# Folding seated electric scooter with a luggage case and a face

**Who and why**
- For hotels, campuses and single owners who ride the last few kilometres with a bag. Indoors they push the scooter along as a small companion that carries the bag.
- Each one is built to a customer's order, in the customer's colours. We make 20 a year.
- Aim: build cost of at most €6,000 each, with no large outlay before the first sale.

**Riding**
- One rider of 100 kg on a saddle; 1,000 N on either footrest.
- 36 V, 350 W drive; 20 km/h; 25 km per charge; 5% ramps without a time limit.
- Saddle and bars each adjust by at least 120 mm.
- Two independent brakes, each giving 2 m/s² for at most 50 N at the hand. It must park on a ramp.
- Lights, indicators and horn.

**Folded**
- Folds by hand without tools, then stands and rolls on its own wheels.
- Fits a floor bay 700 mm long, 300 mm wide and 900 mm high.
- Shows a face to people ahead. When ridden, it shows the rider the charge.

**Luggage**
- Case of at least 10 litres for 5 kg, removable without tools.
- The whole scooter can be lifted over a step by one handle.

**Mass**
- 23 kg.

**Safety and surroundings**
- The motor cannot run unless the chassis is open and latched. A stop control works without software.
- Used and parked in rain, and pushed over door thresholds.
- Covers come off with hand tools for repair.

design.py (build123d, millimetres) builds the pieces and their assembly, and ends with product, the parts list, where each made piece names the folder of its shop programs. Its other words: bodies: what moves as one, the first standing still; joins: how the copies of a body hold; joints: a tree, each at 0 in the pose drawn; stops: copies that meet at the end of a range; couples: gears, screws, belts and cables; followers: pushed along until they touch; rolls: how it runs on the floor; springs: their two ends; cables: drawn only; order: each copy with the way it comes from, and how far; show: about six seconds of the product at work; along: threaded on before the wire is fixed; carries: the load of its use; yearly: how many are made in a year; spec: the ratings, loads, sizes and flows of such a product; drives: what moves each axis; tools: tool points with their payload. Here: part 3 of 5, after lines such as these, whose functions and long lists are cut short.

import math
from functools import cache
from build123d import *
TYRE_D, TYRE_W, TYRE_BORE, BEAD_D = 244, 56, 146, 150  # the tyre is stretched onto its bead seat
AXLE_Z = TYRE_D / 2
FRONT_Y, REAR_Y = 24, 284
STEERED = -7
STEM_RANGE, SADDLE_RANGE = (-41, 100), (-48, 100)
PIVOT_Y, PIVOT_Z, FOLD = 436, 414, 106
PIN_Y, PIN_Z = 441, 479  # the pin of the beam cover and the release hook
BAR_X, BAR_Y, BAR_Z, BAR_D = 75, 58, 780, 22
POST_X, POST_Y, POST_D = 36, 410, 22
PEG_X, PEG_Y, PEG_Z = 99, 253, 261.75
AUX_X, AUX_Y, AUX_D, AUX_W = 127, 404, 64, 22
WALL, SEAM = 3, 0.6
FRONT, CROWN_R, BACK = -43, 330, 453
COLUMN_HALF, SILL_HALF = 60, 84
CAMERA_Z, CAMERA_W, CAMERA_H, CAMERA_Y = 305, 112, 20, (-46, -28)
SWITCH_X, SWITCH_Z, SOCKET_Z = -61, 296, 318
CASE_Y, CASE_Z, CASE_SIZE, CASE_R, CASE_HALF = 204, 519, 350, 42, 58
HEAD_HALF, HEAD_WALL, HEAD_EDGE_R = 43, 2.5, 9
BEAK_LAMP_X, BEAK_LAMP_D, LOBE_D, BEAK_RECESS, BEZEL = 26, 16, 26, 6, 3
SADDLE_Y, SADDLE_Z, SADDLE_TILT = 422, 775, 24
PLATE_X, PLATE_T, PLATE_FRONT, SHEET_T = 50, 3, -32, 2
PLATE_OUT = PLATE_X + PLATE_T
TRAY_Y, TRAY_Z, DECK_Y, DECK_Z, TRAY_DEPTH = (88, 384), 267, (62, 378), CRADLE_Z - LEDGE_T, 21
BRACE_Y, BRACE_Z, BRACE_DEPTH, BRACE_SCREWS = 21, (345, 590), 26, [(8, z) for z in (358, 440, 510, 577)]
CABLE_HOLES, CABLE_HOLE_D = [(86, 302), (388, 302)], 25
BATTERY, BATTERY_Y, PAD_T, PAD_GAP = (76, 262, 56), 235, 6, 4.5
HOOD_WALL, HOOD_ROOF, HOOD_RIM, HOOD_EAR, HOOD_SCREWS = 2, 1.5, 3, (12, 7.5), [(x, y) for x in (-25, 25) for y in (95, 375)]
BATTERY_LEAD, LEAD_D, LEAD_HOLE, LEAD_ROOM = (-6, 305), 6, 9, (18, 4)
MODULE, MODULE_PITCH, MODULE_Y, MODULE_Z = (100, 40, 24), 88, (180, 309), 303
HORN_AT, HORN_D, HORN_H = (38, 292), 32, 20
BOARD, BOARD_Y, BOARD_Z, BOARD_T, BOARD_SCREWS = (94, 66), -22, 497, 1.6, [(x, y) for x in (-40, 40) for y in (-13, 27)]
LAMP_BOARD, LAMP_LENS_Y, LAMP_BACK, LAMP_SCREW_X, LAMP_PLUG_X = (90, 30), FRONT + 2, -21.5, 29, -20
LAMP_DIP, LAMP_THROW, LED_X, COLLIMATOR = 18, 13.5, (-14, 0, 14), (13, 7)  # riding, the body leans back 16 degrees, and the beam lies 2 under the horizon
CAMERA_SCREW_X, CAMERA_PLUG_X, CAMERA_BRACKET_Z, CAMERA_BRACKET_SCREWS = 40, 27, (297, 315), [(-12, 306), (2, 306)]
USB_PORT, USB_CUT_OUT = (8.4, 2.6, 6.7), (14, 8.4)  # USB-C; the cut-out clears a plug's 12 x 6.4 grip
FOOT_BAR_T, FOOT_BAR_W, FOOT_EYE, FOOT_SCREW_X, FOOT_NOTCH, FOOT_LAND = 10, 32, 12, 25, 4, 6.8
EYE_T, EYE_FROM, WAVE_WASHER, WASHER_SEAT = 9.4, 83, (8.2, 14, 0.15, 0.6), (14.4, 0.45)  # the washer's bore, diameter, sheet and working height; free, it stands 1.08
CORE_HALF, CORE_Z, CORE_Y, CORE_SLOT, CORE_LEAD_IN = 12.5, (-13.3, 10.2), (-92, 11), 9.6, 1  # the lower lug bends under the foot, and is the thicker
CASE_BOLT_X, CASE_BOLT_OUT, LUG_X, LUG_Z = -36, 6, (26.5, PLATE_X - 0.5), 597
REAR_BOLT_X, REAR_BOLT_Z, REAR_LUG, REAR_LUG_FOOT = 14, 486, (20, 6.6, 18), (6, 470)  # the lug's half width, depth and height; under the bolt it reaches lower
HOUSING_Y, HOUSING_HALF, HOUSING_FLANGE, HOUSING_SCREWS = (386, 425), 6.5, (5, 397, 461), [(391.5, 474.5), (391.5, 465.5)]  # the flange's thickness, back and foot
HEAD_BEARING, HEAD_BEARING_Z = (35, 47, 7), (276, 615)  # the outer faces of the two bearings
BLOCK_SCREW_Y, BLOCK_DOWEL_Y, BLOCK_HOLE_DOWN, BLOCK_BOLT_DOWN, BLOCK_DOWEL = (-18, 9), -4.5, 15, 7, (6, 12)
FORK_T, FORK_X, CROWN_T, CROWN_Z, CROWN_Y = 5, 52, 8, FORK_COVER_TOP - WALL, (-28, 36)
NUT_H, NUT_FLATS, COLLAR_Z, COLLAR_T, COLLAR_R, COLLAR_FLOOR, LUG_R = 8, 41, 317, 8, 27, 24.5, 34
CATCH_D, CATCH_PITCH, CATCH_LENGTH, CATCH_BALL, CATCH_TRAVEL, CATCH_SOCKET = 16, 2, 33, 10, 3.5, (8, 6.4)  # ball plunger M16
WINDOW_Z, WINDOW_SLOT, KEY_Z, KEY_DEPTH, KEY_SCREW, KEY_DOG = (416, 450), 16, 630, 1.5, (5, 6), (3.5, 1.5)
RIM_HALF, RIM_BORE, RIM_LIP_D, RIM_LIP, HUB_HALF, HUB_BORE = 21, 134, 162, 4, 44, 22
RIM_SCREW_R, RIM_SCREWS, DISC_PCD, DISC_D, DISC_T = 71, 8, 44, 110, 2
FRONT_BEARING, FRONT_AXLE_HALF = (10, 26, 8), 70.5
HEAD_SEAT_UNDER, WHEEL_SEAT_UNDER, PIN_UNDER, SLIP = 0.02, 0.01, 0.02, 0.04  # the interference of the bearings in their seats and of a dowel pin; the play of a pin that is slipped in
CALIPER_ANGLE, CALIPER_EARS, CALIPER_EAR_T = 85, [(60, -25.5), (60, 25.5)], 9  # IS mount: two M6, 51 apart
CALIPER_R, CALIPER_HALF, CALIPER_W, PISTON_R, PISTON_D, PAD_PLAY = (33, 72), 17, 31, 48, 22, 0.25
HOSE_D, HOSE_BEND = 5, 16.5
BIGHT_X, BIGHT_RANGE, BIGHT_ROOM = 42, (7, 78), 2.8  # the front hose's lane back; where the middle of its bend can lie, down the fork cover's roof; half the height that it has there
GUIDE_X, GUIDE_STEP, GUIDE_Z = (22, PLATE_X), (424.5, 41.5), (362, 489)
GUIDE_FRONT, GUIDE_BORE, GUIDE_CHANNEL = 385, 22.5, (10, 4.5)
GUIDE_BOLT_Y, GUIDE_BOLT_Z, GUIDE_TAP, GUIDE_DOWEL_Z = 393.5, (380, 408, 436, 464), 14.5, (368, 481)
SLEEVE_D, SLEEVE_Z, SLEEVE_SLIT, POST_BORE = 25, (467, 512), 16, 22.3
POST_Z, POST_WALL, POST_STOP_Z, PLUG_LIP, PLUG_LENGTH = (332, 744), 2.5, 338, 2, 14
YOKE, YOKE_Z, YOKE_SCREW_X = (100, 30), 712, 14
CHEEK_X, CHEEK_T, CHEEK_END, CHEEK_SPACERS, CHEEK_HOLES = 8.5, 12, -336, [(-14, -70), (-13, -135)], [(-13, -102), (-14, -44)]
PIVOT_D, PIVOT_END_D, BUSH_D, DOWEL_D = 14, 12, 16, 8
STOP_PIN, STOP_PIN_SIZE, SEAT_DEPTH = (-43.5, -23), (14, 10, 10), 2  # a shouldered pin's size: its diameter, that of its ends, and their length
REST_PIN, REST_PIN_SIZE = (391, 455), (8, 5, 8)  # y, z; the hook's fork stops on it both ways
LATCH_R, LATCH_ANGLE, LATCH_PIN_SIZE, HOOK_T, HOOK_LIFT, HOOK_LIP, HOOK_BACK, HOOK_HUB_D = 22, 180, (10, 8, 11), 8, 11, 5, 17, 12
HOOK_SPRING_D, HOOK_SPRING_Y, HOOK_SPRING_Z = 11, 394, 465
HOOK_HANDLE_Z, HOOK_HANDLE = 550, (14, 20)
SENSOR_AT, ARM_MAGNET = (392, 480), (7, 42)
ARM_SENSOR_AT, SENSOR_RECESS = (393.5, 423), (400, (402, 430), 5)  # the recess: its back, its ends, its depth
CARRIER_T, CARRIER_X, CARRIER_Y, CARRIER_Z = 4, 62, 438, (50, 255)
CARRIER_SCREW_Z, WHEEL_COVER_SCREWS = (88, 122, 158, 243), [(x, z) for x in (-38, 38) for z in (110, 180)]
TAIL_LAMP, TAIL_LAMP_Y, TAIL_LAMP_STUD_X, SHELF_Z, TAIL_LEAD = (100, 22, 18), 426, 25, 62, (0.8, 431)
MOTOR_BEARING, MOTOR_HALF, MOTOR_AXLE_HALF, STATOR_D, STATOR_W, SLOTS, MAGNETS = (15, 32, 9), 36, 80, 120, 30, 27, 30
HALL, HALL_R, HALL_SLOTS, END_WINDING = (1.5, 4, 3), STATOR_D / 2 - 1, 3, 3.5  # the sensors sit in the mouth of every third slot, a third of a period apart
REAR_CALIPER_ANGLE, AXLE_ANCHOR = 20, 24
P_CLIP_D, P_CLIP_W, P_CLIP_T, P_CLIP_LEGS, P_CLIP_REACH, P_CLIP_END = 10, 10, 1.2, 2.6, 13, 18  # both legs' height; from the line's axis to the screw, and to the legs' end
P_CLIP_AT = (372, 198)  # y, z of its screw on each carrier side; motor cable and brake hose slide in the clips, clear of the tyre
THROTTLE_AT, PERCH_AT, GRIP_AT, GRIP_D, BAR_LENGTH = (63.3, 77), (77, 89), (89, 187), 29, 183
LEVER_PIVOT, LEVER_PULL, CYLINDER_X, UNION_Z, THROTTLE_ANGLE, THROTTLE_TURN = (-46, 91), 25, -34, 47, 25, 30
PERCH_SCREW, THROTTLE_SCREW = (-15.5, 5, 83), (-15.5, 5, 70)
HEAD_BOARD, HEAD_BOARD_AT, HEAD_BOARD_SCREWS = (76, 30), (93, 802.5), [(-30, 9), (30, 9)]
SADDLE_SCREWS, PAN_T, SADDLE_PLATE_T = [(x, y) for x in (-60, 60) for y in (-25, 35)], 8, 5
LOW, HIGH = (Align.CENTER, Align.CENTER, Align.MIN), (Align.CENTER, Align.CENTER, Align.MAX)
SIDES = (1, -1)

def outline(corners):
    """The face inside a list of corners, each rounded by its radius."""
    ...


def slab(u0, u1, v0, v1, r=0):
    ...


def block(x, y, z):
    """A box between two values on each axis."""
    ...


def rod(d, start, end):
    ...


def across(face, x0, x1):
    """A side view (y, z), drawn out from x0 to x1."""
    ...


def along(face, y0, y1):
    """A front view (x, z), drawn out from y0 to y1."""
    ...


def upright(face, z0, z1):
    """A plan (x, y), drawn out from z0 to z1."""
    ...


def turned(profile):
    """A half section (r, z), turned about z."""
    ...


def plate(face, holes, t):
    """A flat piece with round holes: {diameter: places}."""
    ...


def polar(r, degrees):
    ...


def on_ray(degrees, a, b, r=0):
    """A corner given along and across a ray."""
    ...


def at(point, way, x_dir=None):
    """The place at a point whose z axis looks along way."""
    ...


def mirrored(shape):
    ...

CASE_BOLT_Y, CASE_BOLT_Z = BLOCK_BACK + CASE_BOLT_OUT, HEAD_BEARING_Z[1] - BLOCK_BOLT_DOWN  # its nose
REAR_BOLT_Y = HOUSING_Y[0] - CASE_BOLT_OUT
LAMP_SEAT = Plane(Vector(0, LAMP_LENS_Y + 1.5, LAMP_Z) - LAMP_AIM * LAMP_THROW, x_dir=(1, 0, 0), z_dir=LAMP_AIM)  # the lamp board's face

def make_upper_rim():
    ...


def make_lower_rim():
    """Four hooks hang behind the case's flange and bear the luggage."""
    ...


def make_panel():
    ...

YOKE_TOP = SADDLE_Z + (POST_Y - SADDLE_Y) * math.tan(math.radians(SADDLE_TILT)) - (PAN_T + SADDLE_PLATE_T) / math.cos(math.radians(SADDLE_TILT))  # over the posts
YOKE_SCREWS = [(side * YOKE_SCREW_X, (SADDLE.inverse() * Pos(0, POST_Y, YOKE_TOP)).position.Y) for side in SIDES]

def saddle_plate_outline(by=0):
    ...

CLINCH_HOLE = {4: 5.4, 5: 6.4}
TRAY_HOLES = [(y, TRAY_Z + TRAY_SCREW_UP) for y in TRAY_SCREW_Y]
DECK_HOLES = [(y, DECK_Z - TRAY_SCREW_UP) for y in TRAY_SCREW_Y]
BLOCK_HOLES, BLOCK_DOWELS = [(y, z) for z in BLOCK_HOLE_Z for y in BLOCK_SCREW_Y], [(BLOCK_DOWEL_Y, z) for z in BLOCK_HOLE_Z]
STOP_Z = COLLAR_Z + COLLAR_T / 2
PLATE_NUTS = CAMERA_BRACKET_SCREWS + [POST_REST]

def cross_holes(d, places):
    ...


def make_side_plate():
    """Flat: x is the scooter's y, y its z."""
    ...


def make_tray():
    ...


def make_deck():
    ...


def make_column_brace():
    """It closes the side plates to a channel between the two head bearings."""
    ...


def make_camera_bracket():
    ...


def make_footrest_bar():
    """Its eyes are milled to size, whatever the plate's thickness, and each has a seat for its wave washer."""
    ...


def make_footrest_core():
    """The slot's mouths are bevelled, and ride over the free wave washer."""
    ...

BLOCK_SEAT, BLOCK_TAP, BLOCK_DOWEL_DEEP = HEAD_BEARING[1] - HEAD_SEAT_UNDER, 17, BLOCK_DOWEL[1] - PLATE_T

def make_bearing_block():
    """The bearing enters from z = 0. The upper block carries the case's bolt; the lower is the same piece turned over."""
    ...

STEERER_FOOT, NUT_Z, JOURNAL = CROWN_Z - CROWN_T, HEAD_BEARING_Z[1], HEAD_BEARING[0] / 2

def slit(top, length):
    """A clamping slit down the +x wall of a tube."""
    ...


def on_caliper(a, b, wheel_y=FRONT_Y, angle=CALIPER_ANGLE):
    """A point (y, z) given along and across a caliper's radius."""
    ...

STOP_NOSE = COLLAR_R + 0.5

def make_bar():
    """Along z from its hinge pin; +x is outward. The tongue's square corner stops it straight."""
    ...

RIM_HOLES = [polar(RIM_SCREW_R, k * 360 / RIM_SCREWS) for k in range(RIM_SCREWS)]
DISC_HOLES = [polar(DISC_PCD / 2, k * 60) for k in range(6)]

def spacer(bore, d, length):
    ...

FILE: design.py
def make_caliper_spacer():
    return spacer(6.4, 14, CARRIER_X - FORK_X)


def make_axle_spacer():
    return spacer(FRONT_BEARING[0] + 0.2, 15, FORK_X - HUB_HALF)


# ======== Rear column, arm and latch, about the fold pivot
PIN = (PIN_Y - PIVOT_Y, PIN_Z - PIVOT_Z)
LATCH_PINS = [polar(LATCH_R, LATCH_ANGLE), polar(LATCH_R, LATCH_ANGLE - FOLD)]  # caught when folded, caught when riding
CHEEK_BACK = CARRIER_Y - PIVOT_Y


def from_pivot(y, z):
    return y - PIVOT_Y, z - PIVOT_Z


def guide_outline():
    (front, bottom), (step, top) = from_pivot(GUIDE_FRONT, GUIDE_Z[0]), from_pivot(GUIDE_STEP[0], GUIDE_Z[1])
    return outline([(front, bottom, 2), (step, bottom, 6), (13, -14, 12), (13, PIN[1] + 8, 8), (PIN[0] - 8, PIN[1] + 8, 8), (PIN[0] - 8, PIN[1] - 6, 4.2), (step, PIN[1] - 6, 4.2), (step, top, 1), (front, top, 2)])


CHANNEL_TOP = POST_STOP_Z + SADDLE_RANGE[1] + 3.8  # meets the head of the post's stop screw


@cache
def make_post_guide_left():
    (inner, outer), post, (w, deep) = GUIDE_X, (POST_X, POST_Y - PIVOT_Y), GUIDE_CHANNEL
    recess_y, (low, high), recess_deep = SENSOR_RECESS
    with BuildPart() as guide:
        add(across(guide_outline(), inner, outer))
        add(block((GUIDE_STEP[1], 60), (GUIDE_STEP[0] - PIVOT_Y, 30), (-100, 100)), mode=Mode.SUBTRACT)  # passes the beam cover's skirt
        add(cross_holes(PIVOT_END_D, [(0, 0)]) + cross_holes(DOWEL_D + 0.1, [PIN]), mode=Mode.SUBTRACT)
        for place, (_, d, length) in ((STOP_PIN, STOP_PIN_SIZE), (from_pivot(*REST_PIN), REST_PIN_SIZE)):
            add(rod(d, (inner, *place), (inner + length + 1, *place)), mode=Mode.SUBTRACT)
        add(rod(GUIDE_BORE, (*post, -100), (*post, 100)), mode=Mode.SUBTRACT)
        add(rod(SLEEVE_D, (*post, SLEEVE_Z[0] - PIVOT_Z), (*post, 100)), mode=Mode.SUBTRACT)
        add(across(slab(post[1] - w / 2, post[1] + w / 2, -100, CHANNEL_TOP - PIVOT_Z, w / 2), outer - deep, outer), mode=Mode.SUBTRACT)
        add(across(slab(-70, recess_y - PIVOT_Y, low - PIVOT_Z, high - PIVOT_Z, 4), inner, inner + recess_deep), mode=Mode.SUBTRACT)
        add([rod(3, (inner, *from_pivot(*at)), (inner + depth, *from_pivot(*at))) for at, depth in ((SENSOR_AT, 10), (ARM_SENSOR_AT, recess_deep + 8))], mode=Mode.SUBTRACT)
        add([rod(4, (inner, *from_pivot(*at)), (inner + 10, *from_pivot(*at))) for at in HOUSING_SCREWS], mode=Mode.SUBTRACT)
        for d, depth, heights in ((6, GUIDE_TAP, GUIDE_BOLT_Z), (BLOCK_DOWEL[0] - PIN_UNDER, BLOCK_DOWEL_DEEP, GUIDE_DOWEL_Z)):
            add([rod(d, (outer - depth, *from_pivot(GUIDE_BOLT_Y, z)), (outer, *from_pivot(GUIDE_BOLT_Y, z))) for z in heights], mode=Mode.SUBTRACT)
    return guide.part


def make_post_guide_right():
    return mirrored(make_post_guide_left())


SLEEVE_LENGTH = SLEEVE_Z[1] - SLEEVE_Z[0]
SLEEVE_PROFILE = [(POST_BORE / 2, 0), (SLEEVE_D / 2 - 0.4, 0), (SLEEVE_D / 2 + 0.02, 0.8), (SLEEVE_D / 2 + 0.02, SLEEVE_LENGTH), (POST_BORE / 2, SLEEVE_LENGTH)]


def make_post_sleeve():
    with BuildPart() as sleeve:
        add(turned(SLEEVE_PROFILE))
        add(slit(SLEEVE_LENGTH, SLEEVE_SLIT), mode=Mode.SUBTRACT)
    return sleeve.part


POST_LENGTH, PLUG_D = POST_Z[1] - POST_Z[0], POST_D - 2 * POST_WALL - 0.3


def make_saddle_post():
    with BuildPart() as post:
        with BuildSketch():
            Circle(POST_D / 2)
            Circle(POST_D / 2 - POST_WALL, mode=Mode.SUBTRACT)
        extrude(amount=POST_LENGTH)
        add(rod(4.5, (0, 0, POST_STOP_Z - POST_Z[0]), (POST_D, 0, POST_STOP_Z - POST_Z[0])), mode=Mode.SUBTRACT)
    return post.part

def make_post_plug():
    """Shuts the post's foot, leads it into the guide, and takes its stop screw."""
    r, lip, z = PLUG_D / 2, POST_D / 2 - 0.2, POST_STOP_Z - POST_Z[0]
    with BuildPart() as plug:
        add(turned([(0, -PLUG_LIP), (lip - 1, -PLUG_LIP), (lip, 1 - PLUG_LIP), (lip, 0), (r, 0), (r, PLUG_LENGTH - 1), (r - 1, PLUG_LENGTH), (0, PLUG_LENGTH)]))
        add(cross_holes(4, [(0, z)]), mode=Mode.SUBTRACT)
    return plug.part


YOKE_BORE, YOKE_HOLLOW = POST_D + 0.1, 19


def make_saddle_yoke():
    """Both posts are bonded in it while they stand in their guides, so that they run parallel."""
    top, deep = Location((0, 0, YOKE_TOP - YOKE_Z), (SADDLE_TILT, 0, 0)), POST_Z[1] - YOKE_Z
    with BuildPart() as yoke:
        Box(*YOKE, 60, align=LOW)
        split(bisect_by=Plane(top), keep=Keep.BOTTOM)
        add([rod(d, (x, 0, 0), (x, 0, deep)) for d, x in ((YOKE_BORE, POST_X), (YOKE_HOLLOW, 0), (YOKE_BORE, -POST_X))], mode=Mode.SUBTRACT)
        add([top * rod(6, (side * YOKE_SCREW_X, 0, -15), (side * YOKE_SCREW_X, 0, 1)) for side in SIDES], mode=Mode.SUBTRACT)
    return yoke.part


def make_saddle_plate():
    return plate(saddle_plate_outline(), {6.6: SADDLE_SCREWS + YOKE_SCREWS}, SADDLE_PLATE_T)


STOP_PIN_R, STOP_PIN_ANGLE = math.hypot(*STOP_PIN), math.degrees(math.atan2(STOP_PIN[1], STOP_PIN[0])) % 360


@cache
def cheek_outline():
    """The stop pin runs in an arc and lands in a round seat at each end: under the front when folded, in the tail when riding."""
    folded, riding, r = STOP_PIN_ANGLE, STOP_PIN_ANGLE - FOLD, STOP_PIN_R
    face, seat = STOP_PIN_SIZE[0] / 2 - SEAT_DEPTH, STOP_PIN_SIZE[0] / 2 + 0.05
    with BuildSketch() as cheek:
        add(outline([on_ray(riding, r + 6.2, -face), (8, 54.5, 5), (15, 34, 20), (13, -20, 40), (CHEEK_BACK, -140, 40), (CHEEK_BACK, CHEEK_END, 3), (-12, CHEEK_END, 5), (-30, -150, 60),
                     on_ray(folded, r + 7, face + 8, 8), on_ray(folded, r + 7, face), on_ray(folded, r, face), on_ray(folded, r - seat - 0.15, -1), (*polar(36, 170), 20), (*polar(36, 128), 20),
                     on_ray(riding, r - seat - 0.15, 1), on_ray(riding, r, -face)]))
        with Locations(on_ray(folded, r, -0.05)[:2], on_ray(riding, r, 0.05)[:2]):
            Circle(seat, mode=Mode.SUBTRACT)
    return cheek.face()


def make_arm_cheek():
    with BuildPart() as cheek:
        add(across(cheek_outline(), -CHEEK_T / 2, CHEEK_T / 2))
        add(cross_holes(BUSH_D, [(0, 0)]) + cross_holes(LATCH_PIN_SIZE[1], LATCH_PINS) + cross_holes(6.6, CHEEK_SPACERS) + cross_holes(14, CHEEK_HOLES), mode=Mode.SUBTRACT)
        add(rod(5.2, (-CHEEK_T / 2, *ARM_MAGNET), (3 - CHEEK_T / 2, *ARM_MAGNET)), mode=Mode.SUBTRACT)
        for z in CARRIER_SCREW_Z:
            add(rod(6, (0, -40, z - PIVOT_Z), (0, 10, z - PIVOT_Z)), mode=Mode.SUBTRACT)
    return cheek.part


def pin_end(size, shoulder):
    """One end of a shouldered pin, from its tip to its middle diameter. It is slipped in, and is captive between its shoulders."""
    r, end_r, end = size[0] / 2, (size[1] - SLIP) / 2, shoulder + size[2]
    return [(end_r - 0.6, end), (end_r, end - 0.6), (end_r, shoulder), (r - 0.3, shoulder), (r, shoulder - 0.3)]


def shouldered_pin(size, shoulder):
    half = pin_end(size, shoulder)[::-1] + [(0, shoulder + size[2])]
    return turned([(x, -z) for x, z in half[::-1]] + half)


GUIDE_SHOULDER, CHEEK_SHOULDER = GUIDE_X[0] - 0.05, CHEEK_X - 0.05


def make_stop_pin():
    return shouldered_pin(STOP_PIN_SIZE, GUIDE_SHOULDER)


def make_rest_pin():
    return shouldered_pin(REST_PIN_SIZE, GUIDE_SHOULDER)


def make_latch_pin():
    return shouldered_pin(LATCH_PIN_SIZE, CHEEK_SHOULDER)


def make_cheek_spacer():
    return spacer(6, 14, 2 * CHEEK_X)


def make_pivot_pin():
    r, end_r, shoulder, end = PIVOT_D / 2 - 0.02, PIVOT_END_D / 2 - 0.01, GUIDE_X[0], GUIDE_STEP[1] - 0.5
    half = [(r, shoulder - 0.3), (r - 0.3, shoulder), (end_r, shoulder), (end_r, end - 1), (end_r - 1, end), (0, end)]
    return turned([(x, -z) for x, z in half[::-1]] + half)


HOOK_PIN_HALF = COLUMN_HALF - WALL


def make_hook_pin():
    r, end = DOWEL_D / 2, HOOK_PIN_HALF
    half = [(r, end - 0.4), (r - 0.4, end), (2.5, end), (2.5, end - 12), (0, end - 12)]
    return turned([(x, -z) for x, z in half[::-1]] + half)


HOOK_HUB_HALF = GUIDE_X[0] - 0.3


def make_hook_hub():
    """Pressed through the hook, it bridges the gap between the guides, so that the hook's pin is loaded in shear."""
    return spacer(DOWEL_D + 0.1, HOOK_HUB_D, 2 * HOOK_HUB_HALF)


HOOK_EYE, HOOK_EYE_D, HOOK_BORE = (POST_Y - PIN_Y, HOOK_HANDLE_Z - PIN_Z), 6.4, HOOK_HUB_D - 0.03


def make_hook():
    """Flat, about its pin. The mouth's flanks stand square to the line from the pin, so that the load can't open it.
    A threshold under the auxiliary wheels pulls on the outer jaw with 7 kN."""
    mouth, rest = Vector(*LATCH_PINS[0]) - Vector(*PIN), Vector(REST_PIN[0] - PIN_Y, REST_PIN[1] - PIN_Z)
    shank, fork = [math.degrees(math.atan2(v.Y, v.X)) for v in (mouth, rest)]
    reach, pin, rest_r = mouth.length, LATCH_PIN_SIZE[0] / 2, REST_PIN_SIZE[0] / 2
    gap, seat, spring, (eye_y, eye_z) = pin + 0.15, HOOK_SPRING_Z - PIN_Z, HOOK_SPRING_Y - PIN_Y, HOOK_EYE
    jaw = [(12, 3), (reach - 19, -2, 20), (reach - gap, HOOK_LIP, 1), (reach - gap, -pin, pin), (reach + gap, -pin, pin), (reach + gap, HOOK_LIP, 1), (reach + 17, -9, 4), (reach + 11, -HOOK_BACK, 6), (55, -HOOK_BACK, 4)]
    lifted, dropped, tip, floor = fork + HOOK_LIFT, fork - 1, rest.length + 3, rest.length - rest_r - 1
    corners = [*[on_ray(shank, *corner) for corner in jaw],
               on_ray(lifted, tip, rest_r + 6, 2), on_ray(lifted, tip, rest_r), on_ray(lifted, floor, rest_r, 2), on_ray(dropped, floor, -rest_r, 2), on_ray(dropped, tip, -rest_r),  # the fork
               (spring - 7, seat, 1), (spring - 2, seat), (spring - 2, seat + 4, 1), (spring + 2, seat + 4, 1), (spring + 2, seat), (-30, seat, 3),
               (-30, -1), (-39, -1), (-39, 5, 1), (-30, 5, 2),  # the flag, which leaves the sensor while the lip is still past the latch pin's centre
               (-30, 34, 20), (eye_y - 4, 50, 20), (eye_y - 4, eye_z), (eye_y + 4, eye_z), (eye_y + 4, 52, 20), (-22, 36, 20), (-22, -2, 4), (0, 7)]
    with BuildPart() as hook:
        with BuildSketch():
            add(outline(corners))
            for at, outer, bore in (((0, 0), HOOK_HUB_D + 8, HOOK_BORE), (HOOK_EYE, HOOK_HANDLE[0] + 1, HOOK_EYE_D)):
                with Locations(at):
                    Circle(outer / 2)
                    Circle(bore / 2, mode=Mode.SUBTRACT)
        extrude(amount=HOOK_T)
    return hook.part


def make_hook_handle():
    """One half of the cross handle between the posts."""
    r, length = HOOK_HANDLE[0] / 2, HOOK_HANDLE[1]
    return turned([(3, 0), (r - 0.3, 0), (r, 0.3), (r, length - 2), (r - 2, length), (3, length)])


def make_carrier_side():
    """Flat: x is the scooter's y, y its z."""
    back, (low, high), y, z = CARRIER_Y + CARRIER_T, CARRIER_Z, REAR_Y, AXLE_Z
    side = [(back, high), (420, high, 10), (y - 16, z + 18, 6), (y - 16, z + 5.1), (y + 6.1, z + 5.1, 3), (y + 6.1, z - 5.1, 3), (y - 16, z - 5.1), (y - 16, z - 20, 6),
            (AUX_Y - 26, low + 2, 20), (AUX_Y - 12, AUX_D / 2 - 13, 12), (AUX_Y + 13, AUX_D / 2 - 13, 12), (AUX_Y + 18, low, 5), (back, low)]
    window = outline([(y + 76, z + 46, 8), (y + 76, z - 26, 8), (418, z - 26, 12), (418, 226, 12)])  # the plate under it takes the auxiliary wheel's overhang
    return plate(outline(side) - window, {8.4: [(AUX_Y, AUX_D / 2)], 6: [(y + AXLE_ANCHOR, z)], 4: [P_CLIP_AT], 6.6: [on_caliper(*ear, y, REAR_CALIPER_ANGLE) for ear in CALIPER_EARS]}, CARRIER_T)


def make_carrier_back():
    """Flat: y is the scooter's z. The cheeks run under it past the axle."""
    holes = {6.6: [(s * (CHEEK_X + CHEEK_T / 2), z) for s in SIDES for z in CARRIER_SCREW_Z], 4: WHEEL_COVER_SCREWS}
    return plate(slab(-CARRIER_X, CARRIER_X, *CARRIER_Z), holes, CARRIER_T)


def make_lamp_shelf():
    """Across the carrier's end: it faces the floor when folded, and the traffic behind when riding."""
    return plate(slab(-CARRIER_X, CARRIER_X, 2 * TAIL_LAMP_Y - CARRIER_Y, CARRIER_Y), {5.5: [(s * TAIL_LAMP_STUD_X, TAIL_LAMP_Y) for s in SIDES], 6: [TAIL_LEAD]}, CARRIER_T)


def make_tab_washer():
    """Sits on the motor axle's flats; its tail is screwed to the carrier."""
    with BuildPart() as washer:
        with BuildSketch():
            Circle(6.1)
            Rectangle(20, 10.2, mode=Mode.INTERSECT)
        hole = extrude(amount=2, mode=Mode.PRIVATE)
        add(upright(slab(-11, AXLE_ANCHOR + 8, -11, 11, 10), 0, 2))
        add([hole, rod(6.6, (AXLE_ANCHOR, 0, 0), (AXLE_ANCHOR, 0, 2))], mode=Mode.SUBTRACT)
    return washer.part


AUX_IN, AUX_OUT = AUX_X - AUX_W / 2, AUX_X + AUX_W / 2


def make_stub_axle():
    """Along z, measured from the scooter's middle."""
    seat, end = CARRIER_X + CARRIER_T, AUX_OUT - 0.2
    return turned([(0, seat - 16), (3.2, seat - 16), (4, seat - 15.2), (4, seat), (10, seat), (10, seat + 3), (5.5, seat + 9), (5.5, AUX_IN), (4, AUX_IN), (4, end - 0.4), (3.6, end), (2.5, end), (2.5, end - 11), (0, end - 11)])


def make_aux_spacer():
    return spacer(AUX_BEARING[0] + 0.2, 12, AUX_W - 14)


def circuit_board(size, holes):
    return plate(slab(-size[0] / 2, size[0] / 2, -size[1] / 2, size[1] / 2, 2), {3.2: holes}, BOARD_T)


LAMP_BOARD_SCREWS = [(side * LAMP_SCREW_X, 0) for side in SIDES]


def make_interface_board():
    return circuit_board(BOARD, BOARD_SCREWS)


def make_head_board():
    return circuit_board(HEAD_BOARD, HEAD_BOARD_SCREWS)


def make_lamp_board():
    return circuit_board(LAMP_BOARD, LAMP_BOARD_SCREWS)


# ======== Standard parts
BUTTON_HEADS = {3: (5.7, 1.65, 2), 4: (7.6, 2.2, 2.5), 5: (9.5, 2.75, 3), 6: (10.5, 3.3, 4)}  # ISO 7380: diameter, height, key
PAN_HEADS = {2.9: (5.5, 2.4), 3.5: (6.6, 2.9)}
NUTS = {"ISO7040 M8": (8, 13, 6.8, 9.2), "ISO7040 M10": (10, 16, 8.4, 11.4), "ISO4032 M12": (12, 18, 10.8, 10.8), "ISO7040 M5": (5, 8, 4.7, 6.2)}  # thread, flats, hexagon, height
CLINCH_BODIES = {4: (7.9, 2), 5: (8.7, 2)}


@cache
def make_button_screw(d, length):
    head, high, key = BUTTON_HEADS[d]
    with BuildPart() as screw:
        add(turned([(0, -length), (0.38 * d, -length), (d / 2, 0.12 * d - length), (d / 2, 0), (head / 2, 0), (head / 2, 0.25 * high), (0.33 * head, 0.8 * high), (0.2 * head, high), (0, high)]))
        with BuildSketch(Plane.XY.offset(high)):
            RegularPolygon(key / 2, 6, major_radius=False)
        extrude(amount=-0.6 * high, mode=Mode.SUBTRACT)
    return screw.part


@cache
def make_cap_screw(length):
    """ISO 4762 M4."""
    with BuildPart() as screw:
        add(turned([(0, -length), (1.55, -length), (2, 0.45 - length), (2, 0), (3.5, 0), (3.5, 3.6), (3.1, 4), (0, 4)]))
        with BuildSketch(Plane.XY.offset(4)):
            RegularPolygon(1.5, 6, major_radius=False)
        extrude(amount=-2.4, mode=Mode.SUBTRACT)
    return screw.part


@cache
def make_tapping_screw(d, length):
    head, high = PAN_HEADS[d]
    return turned([(0, -length), (0.1 * d, -length), (d / 2, 0.8 * d - length), (d / 2, 0), (head / 2, 0), (head / 2, 0.55 * high), (0.33 * head, high), (0, high)])


@cache
def make_set_screw(d, length):
    return turned([(0, -length), (0.39 * d, -length), (d / 2, 0.6 - length), (d / 2, 0), (d / 4, 0), (d / 4, -d / 2), (0, -d / 2)])


def make_key_screw():
    """Its dog point enters the stem's groove."""
    (d, length), (dog, long) = KEY_SCREW, KEY_DOG
    return turned([(0, -length), (dog / 2, -length), (dog / 2, long - length), (d / 2, long + 0.5 - length), (d / 2, 0), (d / 4, 0), (d / 4, -2), (0, -2)])


def make_wave_washer():
    """Three waves, at its working height."""
    bore, d, t, high = WAVE_WASHER
    edges = [Edge.make_spline([(*polar(size / 2, angle), (high - t) * (1 + math.cos(math.radians(3 * angle))) / 2) for angle in range(0, 360, 10)], periodic=True) for size in (bore, d)]
    with BuildPart() as washer:
        extrude(Face.make_surface_from_curves(*edges), amount=t, dir=(0, 0, 1))
    return washer.part


@cache
def make_nut(name):
    d, flats, hexagon, high = NUTS[name]
    with BuildPart() as nut:
        with BuildSketch():
            RegularPolygon(flats / 2, 6, major_radius=False)
        extrude(amount=hexagon)
        Cylinder(0.46 * flats, high, align=LOW)
        Hole(d / 2)
    return nut.part


@cache
def make_clinch_nut(d):
    (body_d, high), shank = CLINCH_BODIES[d], CLINCH_HOLE[d] / 2
    return turned([(d / 2, -0.9), (shank, -0.9), (shank, 0), (body_d / 2, 0), (body_d / 2, high), (d / 2, high)])


@cache
def ring(bore, d, z0, z1):
    return turned([(bore / 2, z0), (d / 2, z0), (d / 2, z1), (bore / 2, z1)])


@cache
def make_dowel(d, length):
    return turned([(0, 0), (0.4 * d, 0), (d / 2, 0.1 * d), (d / 2, length - 0.1 * d), (0.4 * d, length), (0, length)])


@cache
def make_magnet():
    return turned([(0, 0), (2.35, 0), (2.5, 0.2), (2.5, 2.8), (2.35, 3), (0, 3)])


def make_inner_ring(size):
    return ring(size[0], size[0] + 0.32 * (size[1] - size[0]), 0, size[2])


def make_outer_ring(size):
    bore, d, w = size
    inner, race = bore / 2 + 0.16 * (d - bore) + 0.05, d / 2 - 0.14 * (d - bore)
    return turned([(inner, 0.3), (race, 0.3), (race, 0), (d / 2, 0), (d / 2, w), (race, w), (race, w - 0.3), (inner, w - 0.3)])


def make_head_ring(outer):
    """The inner ring's thrust face lies on z = 0."""
    bore, d, w = HEAD_BEARING
    wide, narrow = d / 2 - 2.2, bore / 2 + 2.2
    if outer:
        return turned([(wide + 0.05, 0.3), (d / 2 - 1.5, 0.3), (d / 2 - 1.5, 0), (d / 2, 0), (d / 2, w), (narrow + 0.05, w), (narrow + 0.05, w - 2), (wide + 0.05, 2)])
    return turned([(bore / 2, 0), (wide, 0), (wide, 2), (narrow, w - 2), (narrow, w), (bore / 2, w)])


def make_bush():
    return turned([(PIVOT_D / 2, -11), (BUSH_D / 2 - 0.45, -11), (BUSH_D / 2, -10.2), (BUSH_D / 2, 0), (11, 0), (11, 1), (PIVOT_D / 2, 1)])


def make_grommet():
    """Its groove begins on z = 0."""
    bore, groove, lip, flange = 9.5, CABLE_HOLE_D / 2, 13.3, 15.5  # the inner flange is narrower than the outer, and is folded through the hole
    return turned([(bore, -2, 1), (groove - 0.5, -2), (lip, -0.5), (lip, 0), (groove, 0), (groove, PLATE_T), (flange, PLATE_T), (flange, PLATE_T + 2, 1.5), (bore, PLATE_T + 2, 1)])


def make_lead_grommet():
    """Its groove begins on z = 0."""
    bore, groove, flange = LEAD_D / 2, LEAD_HOLE / 2, LEAD_HOLE / 2 + 2
    return turned([(bore, -1.5), (groove - 0.3, -1.5), (groove + 0.7, -0.4), (groove + 0.7, 0), (groove, 0), (groove, HOOD_WALL), (flange, HOOD_WALL), (flange, HOOD_WALL + 1.5, 1), (bore, HOOD_WALL + 1.5)])


def make_locknut():
    with BuildPart() as nut:
        with BuildSketch(Plane.XY.offset(1)):
            RegularPolygon(NUT_FLATS / 2, 6, major_radius=False, rotation=30)
        extrude(amount=NUT_H - 1)
        Cylinder(JOURNAL + 1.8, 1, align=LOW)
        Hole(JOURNAL)
    return nut.part


def make_catch_body():
    """Its nose lies on z = 0, and is rolled in over the ball."""
    r, ball, (flats, deep) = CATCH_D / 2, CATCH_BALL / 2, CATCH_SOCKET
    with BuildPart() as piece:
        add(turned([(0, -CATCH_LENGTH), (r - 1.3, -CATCH_LENGTH), (r, 1.3 - CATCH_LENGTH), (r, -1.3), (r - 1.3, 0), (ball - 0.06, 0), (ball - 0.06, -0.6), (ball + 0.05, -0.6), (ball + 0.05, -20), (0, -20)]))
        with BuildSketch(Plane.XY.offset(-CATCH_LENGTH)):
            RegularPolygon(flats / 2, 6, major_radius=False)
        extrude(amount=deep, mode=Mode.SUBTRACT)
    return piece.part


def make_catch_pin():
    """The ball, fully out."""
    with BuildPart() as ball:
        with Locations((0, 0, CATCH_TRAVEL - CATCH_BALL / 2)):
            Sphere(CATCH_BALL / 2)
    return ball.part


AUX_BEARING = (8, 22, 7)


def make_tube_clamp(tube, post, d, high, lever):
    """A slit collar with a lip that grips the post; its bolt crosses the slit at +x. The tube's top lies on z = 0."""
    with BuildPart() as clamp:
        add(turned([(tube / 2, -high), (d / 2, -high, 0.8), (d / 2, 1.5, 0.8), (post / 2, 1.5), (post / 2, 0), (tube / 2, 0)]))
        add(rod(9, (tube / 2 + 4.7, -8, -high / 2), (tube / 2 + 4.7, 8, -high / 2)))
        add(block((0, 30), (-1, 1), (-high - 1, 3)), mode=Mode.SUBTRACT)
        add(rod(5, (tube / 2 + 4.7, -11, -high / 2), (tube / 2 + 4.7, 11, -high / 2)))
        if lever:
            with BuildSketch(Plane.XY.offset(-high + 2)):
                with BuildLine():
                    path = Spline((tube / 2 + 4.7, lever * 11), (7, lever * (d / 2 + 2)), (-11, lever * (d / 2 - 0.5)))
                    offset(path, 1.8)
                make_face()
            extrude(amount=high - 4)
    return clamp.part


# ======== Wheels, brakes and the hub motor, along z from the wheel's middle
@cache
def make_tyre():
    r, bead, lip, half = TYRE_D / 2, TYRE_BORE / 2, RIM_LIP_D / 2, TYRE_W / 2
    side = [(bead, RIM_HALF), (lip + 0.5, RIM_HALF), (lip + 6, half, 10), (r - 2, half, 20)]
    with BuildPart() as tyre:
        add(turned(side + [(r + 0.2, 0, 60)] + [(x, -z, *rest) for x, z, *rest in side[::-1]]))
        with Locations((0, 0, 20), (0, 0, -20)):
            with PolarLocations(r - 4, 30):
                Box(10, 2.5, 18, mode=Mode.SUBTRACT)
    return tyre.part


def make_brake_disc():
    with BuildPart() as disc:
        with BuildSketch():
            Circle(DISC_D / 2)
            Circle(16.5, mode=Mode.SUBTRACT)
            with Locations(*DISC_HOLES):
                Circle(2.65, mode=Mode.SUBTRACT)
            with PolarLocations(35, 6, start_angle=30):
                SlotOverall(22, 9, rotation=90, mode=Mode.SUBTRACT)
        extrude(amount=DISC_T)
    return disc.part


CALIPER_PORT, CALIPER_INLET = (CALIPER_R[1] + 5, 0, BIGHT_X), CALIPER_R[1] - 12


def caliper_piston(by=0):
    pad = HUB_HALF + DISC_T + PAD_PLAY
    return [upright(slab(PISTON_R - 7 - by, PISTON_R + 7 + by, -11 - by, 11 + by, 2), pad - 10 * by, pad + 4), rod(PISTON_D + 2 * by, (PISTON_R, 0, pad + 3 - 10 * by), (PISTON_R, 0, pad + 11))]


@cache
def make_caliper():
    """x runs out along the disc's radius. It stands astride the disc, with room for a pad, a piston and a wall on each side."""
    ear_z, middle, (ear_r, ear) = FORK_X - CALIPER_EAR_T, HUB_HALF + DISC_T / 2, CALIPER_EARS[1]
    with BuildPart() as caliper:
        add(upright(slab(*CALIPER_R, -CALIPER_HALF, CALIPER_HALF, 10), middle - CALIPER_W / 2, middle + CALIPER_W / 2))
        add(upright(slab(ear_r - 6.5, ear_r + 6.5, -ear - 6.5, ear + 6.5, 6), ear_z, FORK_X))
        add(rod(9, (CALIPER_R[1] - 1, *CALIPER_PORT[1:]), CALIPER_PORT))
        add(ring(0.1, DISC_D + 3, HUB_HALF - 0.3, HUB_HALF + DISC_T + 0.3), mode=Mode.SUBTRACT)
        add(caliper_piston(0.1) + [rod(HOSE_D, (CALIPER_INLET - 2, *CALIPER_PORT[1:]), CALIPER_PORT)] + [rod(6, (a, b, ear_z), (a, b, FORK_X)) for a, b in CALIPER_EARS], mode=Mode.SUBTRACT)
    return caliper.part


@cache
def make_caliper_piston():
    """With its pad; the one opposite moves likewise."""
    with BuildPart() as piston:
        add(caliper_piston())
    return piston.part


MOTOR_BEARING_Z = RIM_HALF + 1


def make_motor_axle():
    half = [(9, MOTOR_BEARING_Z), (7.5, MOTOR_BEARING_Z), (7.5, CARRIER_X), (6, CARRIER_X), (6, MOTOR_AXLE_HALF - 1), (5, MOTOR_AXLE_HALF), (0, MOTOR_AXLE_HALF)]
    with BuildPart() as axle:
        add(turned([(r, -z) for r, z in half[::-1]] + half))
        for side in SIDES:
            for end in SIDES:
                add(block((-10, 10), (side * 5, side * 10), (end * CARRIER_X, end * 80)), mode=Mode.SUBTRACT)  # 10 mm flats
        add(rod(7, (0, 0, -58), (0, 0, -6)), mode=Mode.SUBTRACT)  # the cable's way under the bearing
        for z0, z1 in ((-58, -37), (-21, -6)):
            add(across(slab(-3.5, 3.5, z0, z1, 3.4), 0, 12), mode=Mode.SUBTRACT)
    return axle.part


def hall_places():
    pitch = HALL_SLOTS * 360 / SLOTS
    return PolarLocations(HALL_R, 3, start_angle=180 / SLOTS - pitch, angular_range=3 * pitch)


def make_motor_stator():
    """Teeth and yoke are a stack of insulated 0.5 mm electrical steel."""
    with BuildPart() as stator:
        with BuildSketch():
            Circle(STATOR_D / 2)
            Circle(STATOR_D / 2 - 2, mode=Mode.SUBTRACT)
            with PolarLocations(STATOR_D / 2, SLOTS, start_angle=180 / SLOTS):
                Rectangle(6, 2.4, mode=Mode.SUBTRACT)
            with PolarLocations(STATOR_D / 2 - 10, SLOTS):
                Rectangle(18, 4.6)
            Circle(43)
            Circle(37, mode=Mode.SUBTRACT)
        extrude(amount=STATOR_W / 2, both=True)
        add([ring(18, 75, -1.5, 1.5), ring(18, 26, -4, 12)])  # carrier and hub
        with PolarLocations(25, 5):
            Hole(8)
        with Locations((0, 0, -STATOR_W / 2)), hall_places():
            Box(2 * HALL[0], *HALL[1:], align=LOW, mode=Mode.SUBTRACT)
    return stator.part


def make_motor_winding():
    with BuildPart() as winding:
        with PolarLocations(50.5, SLOTS):
            Box(14, 9, STATOR_W + 2 * END_WINDING)
            Box(14, 4.6, STATOR_W, mode=Mode.SUBTRACT)
        add(ring(82, 90, STATOR_W / 2, STATOR_W / 2 + 3))  # the star point and the links between the coils
    return winding.part


def make_motor_hall_board():
    """It lies on the coils' ends, and its sensors stand on their legs at the air gap."""
    face = -STATOR_W / 2 - END_WINDING
    with BuildPart() as board:
        add(ring(STATOR_D - 16, STATOR_D, face - BOARD_T, face))
        add(Rot(0, 0, 180 / SLOTS) * block((38, 70), (-70, 70), (-30, 0)), mode=Mode.INTERSECT)
        with Locations((0, 0, -STATOR_W / 2)), hall_places():
            Box(*HALL, align=LOW)
            with GridLocations(0, 1.27, 1, 3):
                Box(0.4, 0.4, END_WINDING, align=HIGH)
    return board.part


def make_motor_magnets():
    with BuildPart() as magnets:
        add(ring(STATOR_D + 1, RIM_BORE, -STATOR_W / 2, STATOR_W / 2))
        with PolarLocations(STATOR_D / 2, MAGNETS):
            Box(7, 1.2, STATOR_W, mode=Mode.SUBTRACT)
    return magnets.part


def motor_side(boss_r, half):
    seat, deep, lip = MOTOR_BEARING[1] / 2, MOTOR_BEARING_Z + MOTOR_BEARING[2], RIM_HALF + RIM_LIP
    return [(RIM_LIP_D / 2, RIM_HALF), (RIM_LIP_D / 2, lip, 1), (boss_r + 3, lip), (boss_r, lip + 3), (boss_r, half), (13, half), (13, deep), (seat, deep), (seat, MOTOR_BEARING_Z)]


def make_motor_shell():
    return turned([(r, -z, *rest) for r, z, *rest in motor_side(21, MOTOR_HALF) + [(RIM_BORE / 2, MOTOR_BEARING_Z), (RIM_BORE / 2, -RIM_HALF), (BEAD_D / 2, -RIM_HALF), (BEAD_D / 2, RIM_HALF)]])


def make_motor_cover():
    with BuildPart() as cover:
        add(turned(motor_side(27, HUB_HALF) + [(RIM_BORE / 2 - 3, MOTOR_BEARING_Z), (RIM_BORE / 2 - 3, RIM_HALF - 4), (RIM_BORE / 2, RIM_HALF - 4), (RIM_BORE / 2, RIM_HALF)]))
        add([rod(7.6, (x, y, RIM_HALF + 1), (x, y, RIM_HALF + RIM_LIP + 2)) for x, y in RIM_HOLES])  # screw heads
        add([rod(5, (x, y, HUB_HALF - 11), (x, y, HUB_HALF)) for x, y in DISC_HOLES], mode=Mode.SUBTRACT)
    return cover.part


def make_motor_seal():
    return ring(15.1, 26, MOTOR_BEARING_Z + MOTOR_BEARING[2] + 0.5, MOTOR_HALF)


def make_aux_tyre():
    half = AUX_W / 2
    return turned([(19, -half + 1), (AUX_D / 2, -half + 1, 9), (AUX_D / 2, half - 1, 9), (19, half - 1)])


def make_aux_hub():
    half, seat, deep = AUX_W / 2, (AUX_BEARING[1] - 0.08) / 2, AUX_BEARING[2]
    with BuildPart() as hub:
        add(turned([(seat, -half), (19, -half, 0.8), (19, half, 0.8), (seat, half), (seat, half - deep), (9, half - deep), (9, deep - half), (seat, deep - half)]))
        with BuildSketch():
            with PolarLocations(15.2, 8):
                SlotOverall(7, 2.6, rotation=90)
        extrude(amount=half, both=True, mode=Mode.SUBTRACT)
    return hub.part


# ======== Controls and electrics
def pinch_holes(x, y, z):
    """For an M3 screw across a slit on y = 0, whose head lies at y."""
    return [rod(3, (x, -20, z), (x, 0, z)), rod(3.4, (x, 0, z), (x, y, z)), rod(6.2, (x, y, z), (x, 20, z))]


def make_lever_perch():
    (z0, z1), (x, z) = PERCH_AT, LEVER_PIVOT
    with BuildPart() as perch:
        add(ring(BAR_D, 28, z0, z1))
        add(along(outline([(-12, z0 + 0.5), (x - 6, z0 + 0.5, 3), (x - 6, z + 6, 5), (x + 6, z + 6, 5), (-26, z1), (-12, z1)]), -6.5, 6.5))
        add([rod(15, (CYLINDER_X, 0, UNION_Z + 7), (CYLINDER_X, 0, z0 + 2)), rod(10, (CYLINDER_X, 0, UNION_Z), (CYLINDER_X, 0, UNION_Z + 7))])  # master cylinder and hose union
        add(along(slab(-50, CYLINDER_X, UNION_Z + 10, z0 + 1, 2), -6, 6))  # reservoir
        add(block((-60, -28.5), (-3.2, 3.2), (z0 + 2.2, 120)), mode=Mode.SUBTRACT)
        add([block((-21, 0), (-0.6, 0.6), (z0 - 1, 120)), block((-21, -19.8), (0, 10), (z0 - 1, 120))], mode=Mode.SUBTRACT)
        add(pinch_holes(*PERCH_SCREW) + [rod(HOSE_D, (CYLINDER_X, 0, UNION_Z), (CYLINDER_X, 0, z))], mode=Mode.SUBTRACT)
        add(rod(5, (x, -6.5, z), (x, 6.5, z)))
        add([rod(5, (x + 9, side * 6.5, z - 7), (x + 9, side * 9, z - 7)) for side in SIDES])  # the parking lock's push pin
    return perch.part


def make_lever_blade():
    x, z = LEVER_PIVOT
    with BuildPart() as blade:
        add(along(outline([(-30, z - 5, 3), (-30, z + 2, 3), (-42, z + 8, 10), (-49, 125, 30), (-50, 163, 20), (-59, 177, 3), (-66, 173, 3), (-58, 160, 20), (-57, 122, 40), (x - 5.5, z - 5, 5)]), -3, 3))
        add(rod(5.1, (x, -4, z), (x, 4, z)), mode=Mode.SUBTRACT)
    return blade.part


def make_throttle_housing():
    z0, z1 = THROTTLE_AT
    with BuildPart() as housing:
        add(turned([(BAR_D / 2, z0), (20, z0, 2), (20, z1, 2), (BAR_D / 2, z1)]))
        add(upright(outline([polar(14.5, THROTTLE_ANGLE - 12), polar(30, THROTTLE_ANGLE - 9), polar(30, THROTTLE_ANGLE + THROTTLE_TURN + 9), polar(14.5, THROTTLE_ANGLE + THROTTLE_TURN + 12)]), z1 - 8, z1 + 1), mode=Mode.SUBTRACT)
        add(block((-25, 0), (-0.6, 0.6), (z0 - 1, z1 + 1)), mode=Mode.SUBTRACT)
        add(pinch_holes(*THROTTLE_SCREW), mode=Mode.SUBTRACT)
    return housing.part


def make_throttle_paddle():
    z1 = THROTTLE_AT[1]
    with BuildPart() as paddle:
        add(along(outline([(15, z1 - 8), (38, z1 - 8, 3), (40, z1 + 12, 4), (23, z1 + 12, 3), (21, z1 - 0.5), (15, z1 - 0.5)]), -2.5, 2.5))
    return paddle.part


def make_bar_switch():
    z0, z1 = THROTTLE_AT
    with BuildPart() as switch:
        add(turned([(BAR_D / 2, z0), (15.5, z0, 1), (15.5, z1, 1), (BAR_D / 2, z1)]))
        add(block((-20, -12), (-6.5, 6.5), (z0 + 1.5, z1 - 1.5)))
        add([rod(6, (*polar(13, angle), THROTTLE_SCREW[2]), (*polar(17, angle), THROTTLE_SCREW[2])) for angle in (0, 40, 80)])  # buttons
        add(rod(9, (*polar(13, -42), THROTTLE_SCREW[2]), (*polar(19, -42), THROTTLE_SCREW[2])))  # the latching stop button
        add(block((-25, 0), (-0.6, 0.6), (z0 - 1, z1 + 1)), mode=Mode.SUBTRACT)
        add(pinch_holes(*THROTTLE_SCREW), mode=Mode.SUBTRACT)
    return switch.part


def make_battery():
    w, length, high = BATTERY
    with BuildPart() as pack:
        Box(w, length, high, align=LOW)
        fillet(pack.edges().filter_by(Axis.X), 9)
    return pack.part


@cache
def make_module(high, fins):
    """A cased module with two ears, on z = 0."""
    length, w, _ = MODULE
    with BuildPart() as module:
        add(upright(slab(-length / 2, length / 2, -w / 2, w / 2, 4), 0, 3))
        add(upright(slab(11 - length / 2, length / 2 - 11, -w / 2, w / 2, 3), 0, high))
        with Locations((MODULE_PITCH / 2, 0, 0), (-MODULE_PITCH / 2, 0, 0)):
            Hole(2.25)
        if fins:
            with Locations((0, 0, high)):
                with GridLocations(0, w / (fins + 1), 1, fins):
                    Box(length, 2.5, 6, mode=Mode.SUBTRACT)
    return module.part


CAMERA_DEEP = CAMERA_Y[1] - 1 - CAMERA_Y[0] + 0.5
CAMERA_LENSES, LENS_D = [(-46, 0), (-11, 0), (10, 6), (46, 0)], 11  # x, and how far each is drawn out


def lens_outline(x, long):
    return slab(x - (LENS_D + long) / 2, x + (LENS_D + long) / 2, -LENS_D / 2, LENS_D / 2, LENS_D / 2)


def make_camera_body():
    """Its back lies on z = 0."""
    with BuildPart() as camera:
        with BuildSketch():
            SlotOverall(CAMERA_W, CAMERA_H)
        extrude(amount=CAMERA_DEEP)
        with BuildSketch(Plane.XY.offset(CAMERA_DEEP)):
            SlotOverall(CAMERA_W - 3, CAMERA_H - 3)
        extrude(amount=-2, mode=Mode.SUBTRACT)
        add([upright(lens_outline(*lens), CAMERA_DEEP - 2, CAMERA_DEEP - 1) for lens in CAMERA_LENSES])
        add([rod(3, (side * CAMERA_SCREW_X, 0, 0), (side * CAMERA_SCREW_X, 0, 7)) for side in SIDES], mode=Mode.SUBTRACT)
        with BuildSketch():
            with Locations((CAMERA_PLUG_X, 0)):
                SlotOverall(*USB_PORT[:2])
        extrude(amount=USB_PORT[2], mode=Mode.SUBTRACT)
    return camera.part


def make_camera_mask():
    with BuildPart() as mask:
        with BuildSketch():
            SlotOverall(CAMERA_W - 3, CAMERA_H - 3)
            add([lens_outline(*lens) for lens in CAMERA_LENSES], mode=Mode.SUBTRACT)
        extrude(amount=1.8)
    return mask.part


def make_display():
    with BuildPart() as display:
        Box(68, 27, 4, align=HIGH)
        Box(60.5, 23.5, 1.8, align=LOW)
    return display.part

def make_hand_sensor():
    with BuildPart() as sensor:
        Box(16, 9, 2.5, align=HIGH)
        add(upright(slab(-4.8, 4.8, -2.8, 2.8, 2.7), 0, HEAD_WALL + 1.5))
    return sensor.part


def make_beak_lamp():
    return turned([(0, -13), (BEAK_LAMP_D / 2, -13), (BEAK_LAMP_D / 2, -1.5, 1), (5, 0, 2), (0, 0)])


def make_collimator():
    """It stands on the lamp board, over its LED."""
    r, high = COLLIMATOR[0] / 2, COLLIMATOR[1]
    return turned([(3.2, 0), (r, 0), (r, high), (0, high), (0, 3), (3.2, 3)])


def make_latch_sensor():
    """About its screw, on the right guide's inner face; it is set by swinging it."""
    with BuildPart() as sensor:
        add(upright(slab(-4.5, 17.5, -6, 6, 2), 0, 5))
        add(upright(slab(9.5, 17, -4, 4, 1), 0, GUIDE_X[0] - HOOK_T / 2 - 1.5))
        Hole(1.7)
    return sensor.part


def make_arm_sensor():
    """About its screw, in the right guide's recess."""
    with BuildPart() as sensor:
        add(upright(slab(-5.5, 5.5, -19.5, 5, 3.5), 0, 2.7))
        add(upright(slab(-5.5, 5.5, -19.5, -6, 3.5), 0, SENSOR_RECESS[2] - 0.3))
        Hole(1.7)
    return sensor.part


def make_tail_lamp():
    w, high, deep = TAIL_LAMP
    with BuildPart() as lamp:
        add(upright(slab(-w / 2, w / 2, -high / 2, high / 2, 6), 0, deep))
        add([rod(5, (side * TAIL_LAMP_STUD_X, 0, 0), (side * TAIL_LAMP_STUD_X, 0, -12)) for side in SIDES])  # M5 studs at the 50 mm of a cycle carrier
        add([block((side * 31, side * 32), (-high, high), (deep - 0.6, deep)) for side in SIDES], mode=Mode.SUBTRACT)  # an indicator lens at each end
    return lamp.part


def make_horn():
    r = HORN_D / 2
    return turned([(2.5, 0), (r, 0), (r, HORN_H, 2), (5, HORN_H), (5, HORN_H - 4), (0, HORN_H - 4), (0, 8), (2.5, 8)])


def make_main_switch():
    with BuildPart() as switch:
        Box(21, 15, 2, align=LOW)
        Box(19, 12.7, 11, align=HIGH)
        Box(7.8, 4.8, 17.1, align=HIGH)
        add(along(outline([(-8, 1), (8, 1), (8, 5), (0, 3), (-8, 2.5)]), -5, 5))
    return switch.part


def make_charge_socket():
    return turned([(0, -13), (3.25, -13), (3.25, -8), (4, -8), (4, 0), (5, 0), (5, 2), (2.8, 2), (2.8, -7), (0, -7)])


def make_socket_cap():
    return turned([(0, -3), (2.6, -3), (2.85, -2), (2.85, 2), (5.5, 2), (5.5, 3.5, 1), (0, 3.5)])


def make_p_clip():
    """About its screw; the line runs along y."""
    t, r, bend = P_CLIP_T, (P_CLIP_D + P_CLIP_T) / 2, 1 + P_CLIP_T / 2  # the radii are those of the band's middle
    end, middle, upper = P_CLIP_END - P_CLIP_REACH, r + t / 2, P_CLIP_LEGS - t / 2
    fall = math.degrees(math.asin((middle - upper - bend) / (r + bend)))
    knee = polar(r + bend, fall)[0] - P_CLIP_REACH
    with BuildPart() as clip:
        with BuildLine(Plane.XZ) as band:
            Line((end, t / 2), (-P_CLIP_REACH, t / 2))
            CenterArc((-P_CLIP_REACH, middle), r, -90, -270 - fall)
            CenterArc((knee, upper + bend), bend, 180 - fall, 90 + fall)
            Line((knee, upper), (end, upper))
        with BuildSketch(Plane((end, 0, t / 2), x_dir=AFT, z_dir=RIGHT)):
            Rectangle(P_CLIP_W, t)
        sweep(path=band.line)
        Hole(2.2)
        fillet(clip.edges().filter_by(Axis.Z).group_by(Axis.X)[-1], 4)
    return clip.part


def make_socket_nut():
    with BuildPart() as nut:
        with BuildSketch():
            RegularPolygon(5.5, 6, major_radius=False)
            Circle(4, mode=Mode.SUBTRACT)
        extrude(amount=2)
    return nut.part


# ======== Places
UP, DOWN, FORE, AFT, LEFT, RIGHT = (0, 0, 1), (0, 0, -1), (0, -1, 0), (0, 1, 0), (1, 0, 0), (-1, 0, 0)
STEER, FLIP = Rot(0, 0, STEERED), Rot(180, 0, 0)
BOTH = (Location(), FLIP)


def flank(side, x, y, z):
    """A place on the left (1) or right (-1) flank; z looks outward, x to the rear."""
    return at((side * x, y, z), (side, 0, 0), AFT)


def facing(way, x, y, z):
    return at((x, y, z), way, LEFT)


def lift(z):
    return Pos(0, 0, z)


FRONT_WHEEL, REAR_WHEEL = STEER * flank(1, 0, FRONT_Y, AXLE_Z), flank(1, 0, REAR_Y, AXLE_Z)
AUX_AXLES = [flank(side, 0, AUX_Y, AUX_D / 2) for side in SIDES]
CALIPERS = [FRONT_WHEEL * Rot(0, 0, CALIPER_ANGLE), REAR_WHEEL * Rot(0, 0, REAR_CALIPER_ANGLE)]
P_CLIPS = [at((side * CARRIER_X, *P_CLIP_AT), (-side, 0, 0), FORE) for side in SIDES]
PIVOT, CASE = Pos(0, PIVOT_Y, PIVOT_Z), Pos(0, CASE_Y, CASE_Z)
LIDS = [CASE * Rot(0, 0, turn) * Pos(CASE_HALF, 0, 0) for turn in (0, 180)]
BARS = [STEER * at((side * BAR_X, BAR_Y, BAR_Z), AFT, (side, 0, 0)) for side in SIDES]
PEGS = [Pos(side * PEG_X, PEG_Y, PEG_Z) for side in SIDES]
POSTS = [Pos(side * POST_X, POST_Y, 0) * Rot(0, 0, turn) for side, turn in zip(SIDES, (0, 180))]
SLEEVES = [Pos(side * POST_X, POST_Y, 0) * Rot(0, 0, 90) for side in SIDES]  # slit and bolt to the rear, so that the levers open clear of the case
BLOCKS = [lift(HEAD_BEARING_Z[0]) * Rot(0, 180, 0), lift(HEAD_BEARING_Z[1])]
STEERING_CATCH = facing(FORE, 0, STOP_NOSE, STOP_Z)
BOLTS = [place * at((0, -FOOT_EYE, 0), AFT, DOWN) for place in PEGS] + [at((CASE_BOLT_X, CASE_BOLT_Y, CASE_BOLT_Z), AFT, UP), at((REAR_BOLT_X, REAR_BOLT_Y, REAR_BOLT_Z), FORE, UP)]
INTERFACE_BOARD, HEAD_BOARD_PLACE = facing(FORE, 0, BOARD_Y, BOARD_Z), Pos(0, *HEAD_BOARD_AT)
LAMP_BOARD_AT, CAMERA = LAMP_SEAT.location * lift(-BOARD_T), facing(FORE, 0, CAMERA_Y[1] - 1, CAMERA_Z)
LATCH_SENSOR, CHARGE_SOCKET = flank(1, -GUIDE_X[0], *SENSOR_AT), facing(AFT, SWITCH_X, BACK, SOCKET_Z)
ARM_SENSOR = flank(1, -GUIDE_X[0] - SENSOR_RECESS[2], *ARM_SENSOR_AT)
CHEEK_OUT, CARRIER_OUT, CARRIER_BACK = CHEEK_X + CHEEK_T, CARRIER_X + CARRIER_T, CARRIER_Y + CARRIER_T

if __name__ == "__main__":
    screw, tapping, set_screw = make_button_screw, make_tapping_screw, make_set_screw
    side_plate, bearing_block, core, sleeve, post = make_side_plate(), make_bearing_block(), make_footrest_core(), make_post_sleeve(), make_saddle_post()
    cheek, bar, upper_rim, lower_rim, panel = make_arm_cheek(), make_bar(), make_upper_rim(), make_lower_rim(), make_panel()
    assembly = Compound(children=[
        *[flank(1, x, 0, 0) * side_plate for x in (PLATE_X, -PLATE_OUT)],  # Side plate
        *[flank(s, PLATE_X, y, z) * make_grommet() for s in SIDES for y, z in CABLE_HOLES],  # Grommet
        Location() * make_tray(),  # Tray-1
        Location() * make_deck(),  # Deck-1
        Location() * make_column_brace(),  # Column brace-1
        Location() * make_camera_bracket(),  # Camera bracket-1
        *[place * bearing_block for place in BLOCKS],  # Bearing block
        *[flank(s, PLATE_X - BLOCK_DOWEL_DEEP, y, z) * make_dowel(*BLOCK_DOWEL) for s in SIDES for y, z in BLOCK_DOWELS],  # Block dowel
        *[flank(s, PLATE_OUT, y, z) * screw(6, 16) for s in SIDES for y, z in BLOCK_HOLES],  # Block screw
        *[place * FLIP * make_head_ring(True) for place in BLOCKS],  # Head bearing outer
        *[place * FLIP * make_head_ring(False) for place in BLOCKS],  # Head bearing inner
        *[flank(s, PLATE_X, y, z) * FLIP * make_clinch_nut(5) for s in SIDES for y, z in PLATE_NUTS],  # Plate nut
        *[flank(s, PLATE_OUT + SHEET_T, y, z) * screw(5, 8) for s in SIDES for y, z in CAMERA_BRACKET_SCREWS],  # Camera bracket screw
        *[flank(s, PLATE_X - SHEET_T, y, z) * FLIP * make_clinch_nut(5) for s in SIDES for y, z in TRAY_HOLES + DECK_HOLES + BRACE_SCREWS],  # Frame nut
        *[flank(s, PLATE_OUT, y, z) * screw(5, 8) for s in SIDES for y, z in TRAY_HOLES + DECK_HOLES + BRACE_SCREWS],  # Frame screw
        Pos(0, PEG_Y, TRAY_Z - FOOT_BAR_T) * make_footrest_bar(),  # Footrest bar-1
        *[Pos(s * FOOT_SCREW_X, PEG_Y, TRAY_Z + SHEET_T) * screw(4, 10) for s in SIDES],  # Footrest bar screw
        *[place * core for place in PEGS],  # Footrest core
        *[place * lift(CORE_Z[1] - 22) * make_dowel(DOWEL_D, 22) for place in PEGS],  # Footrest pin
        *[Pos(s * PEG_X, PEG_Y, TRAY_Z - FOOT_BAR_T + EYE_T - WASHER_SEAT[1]) * make_wave_washer() for s in SIDES],  # Footrest wave washer
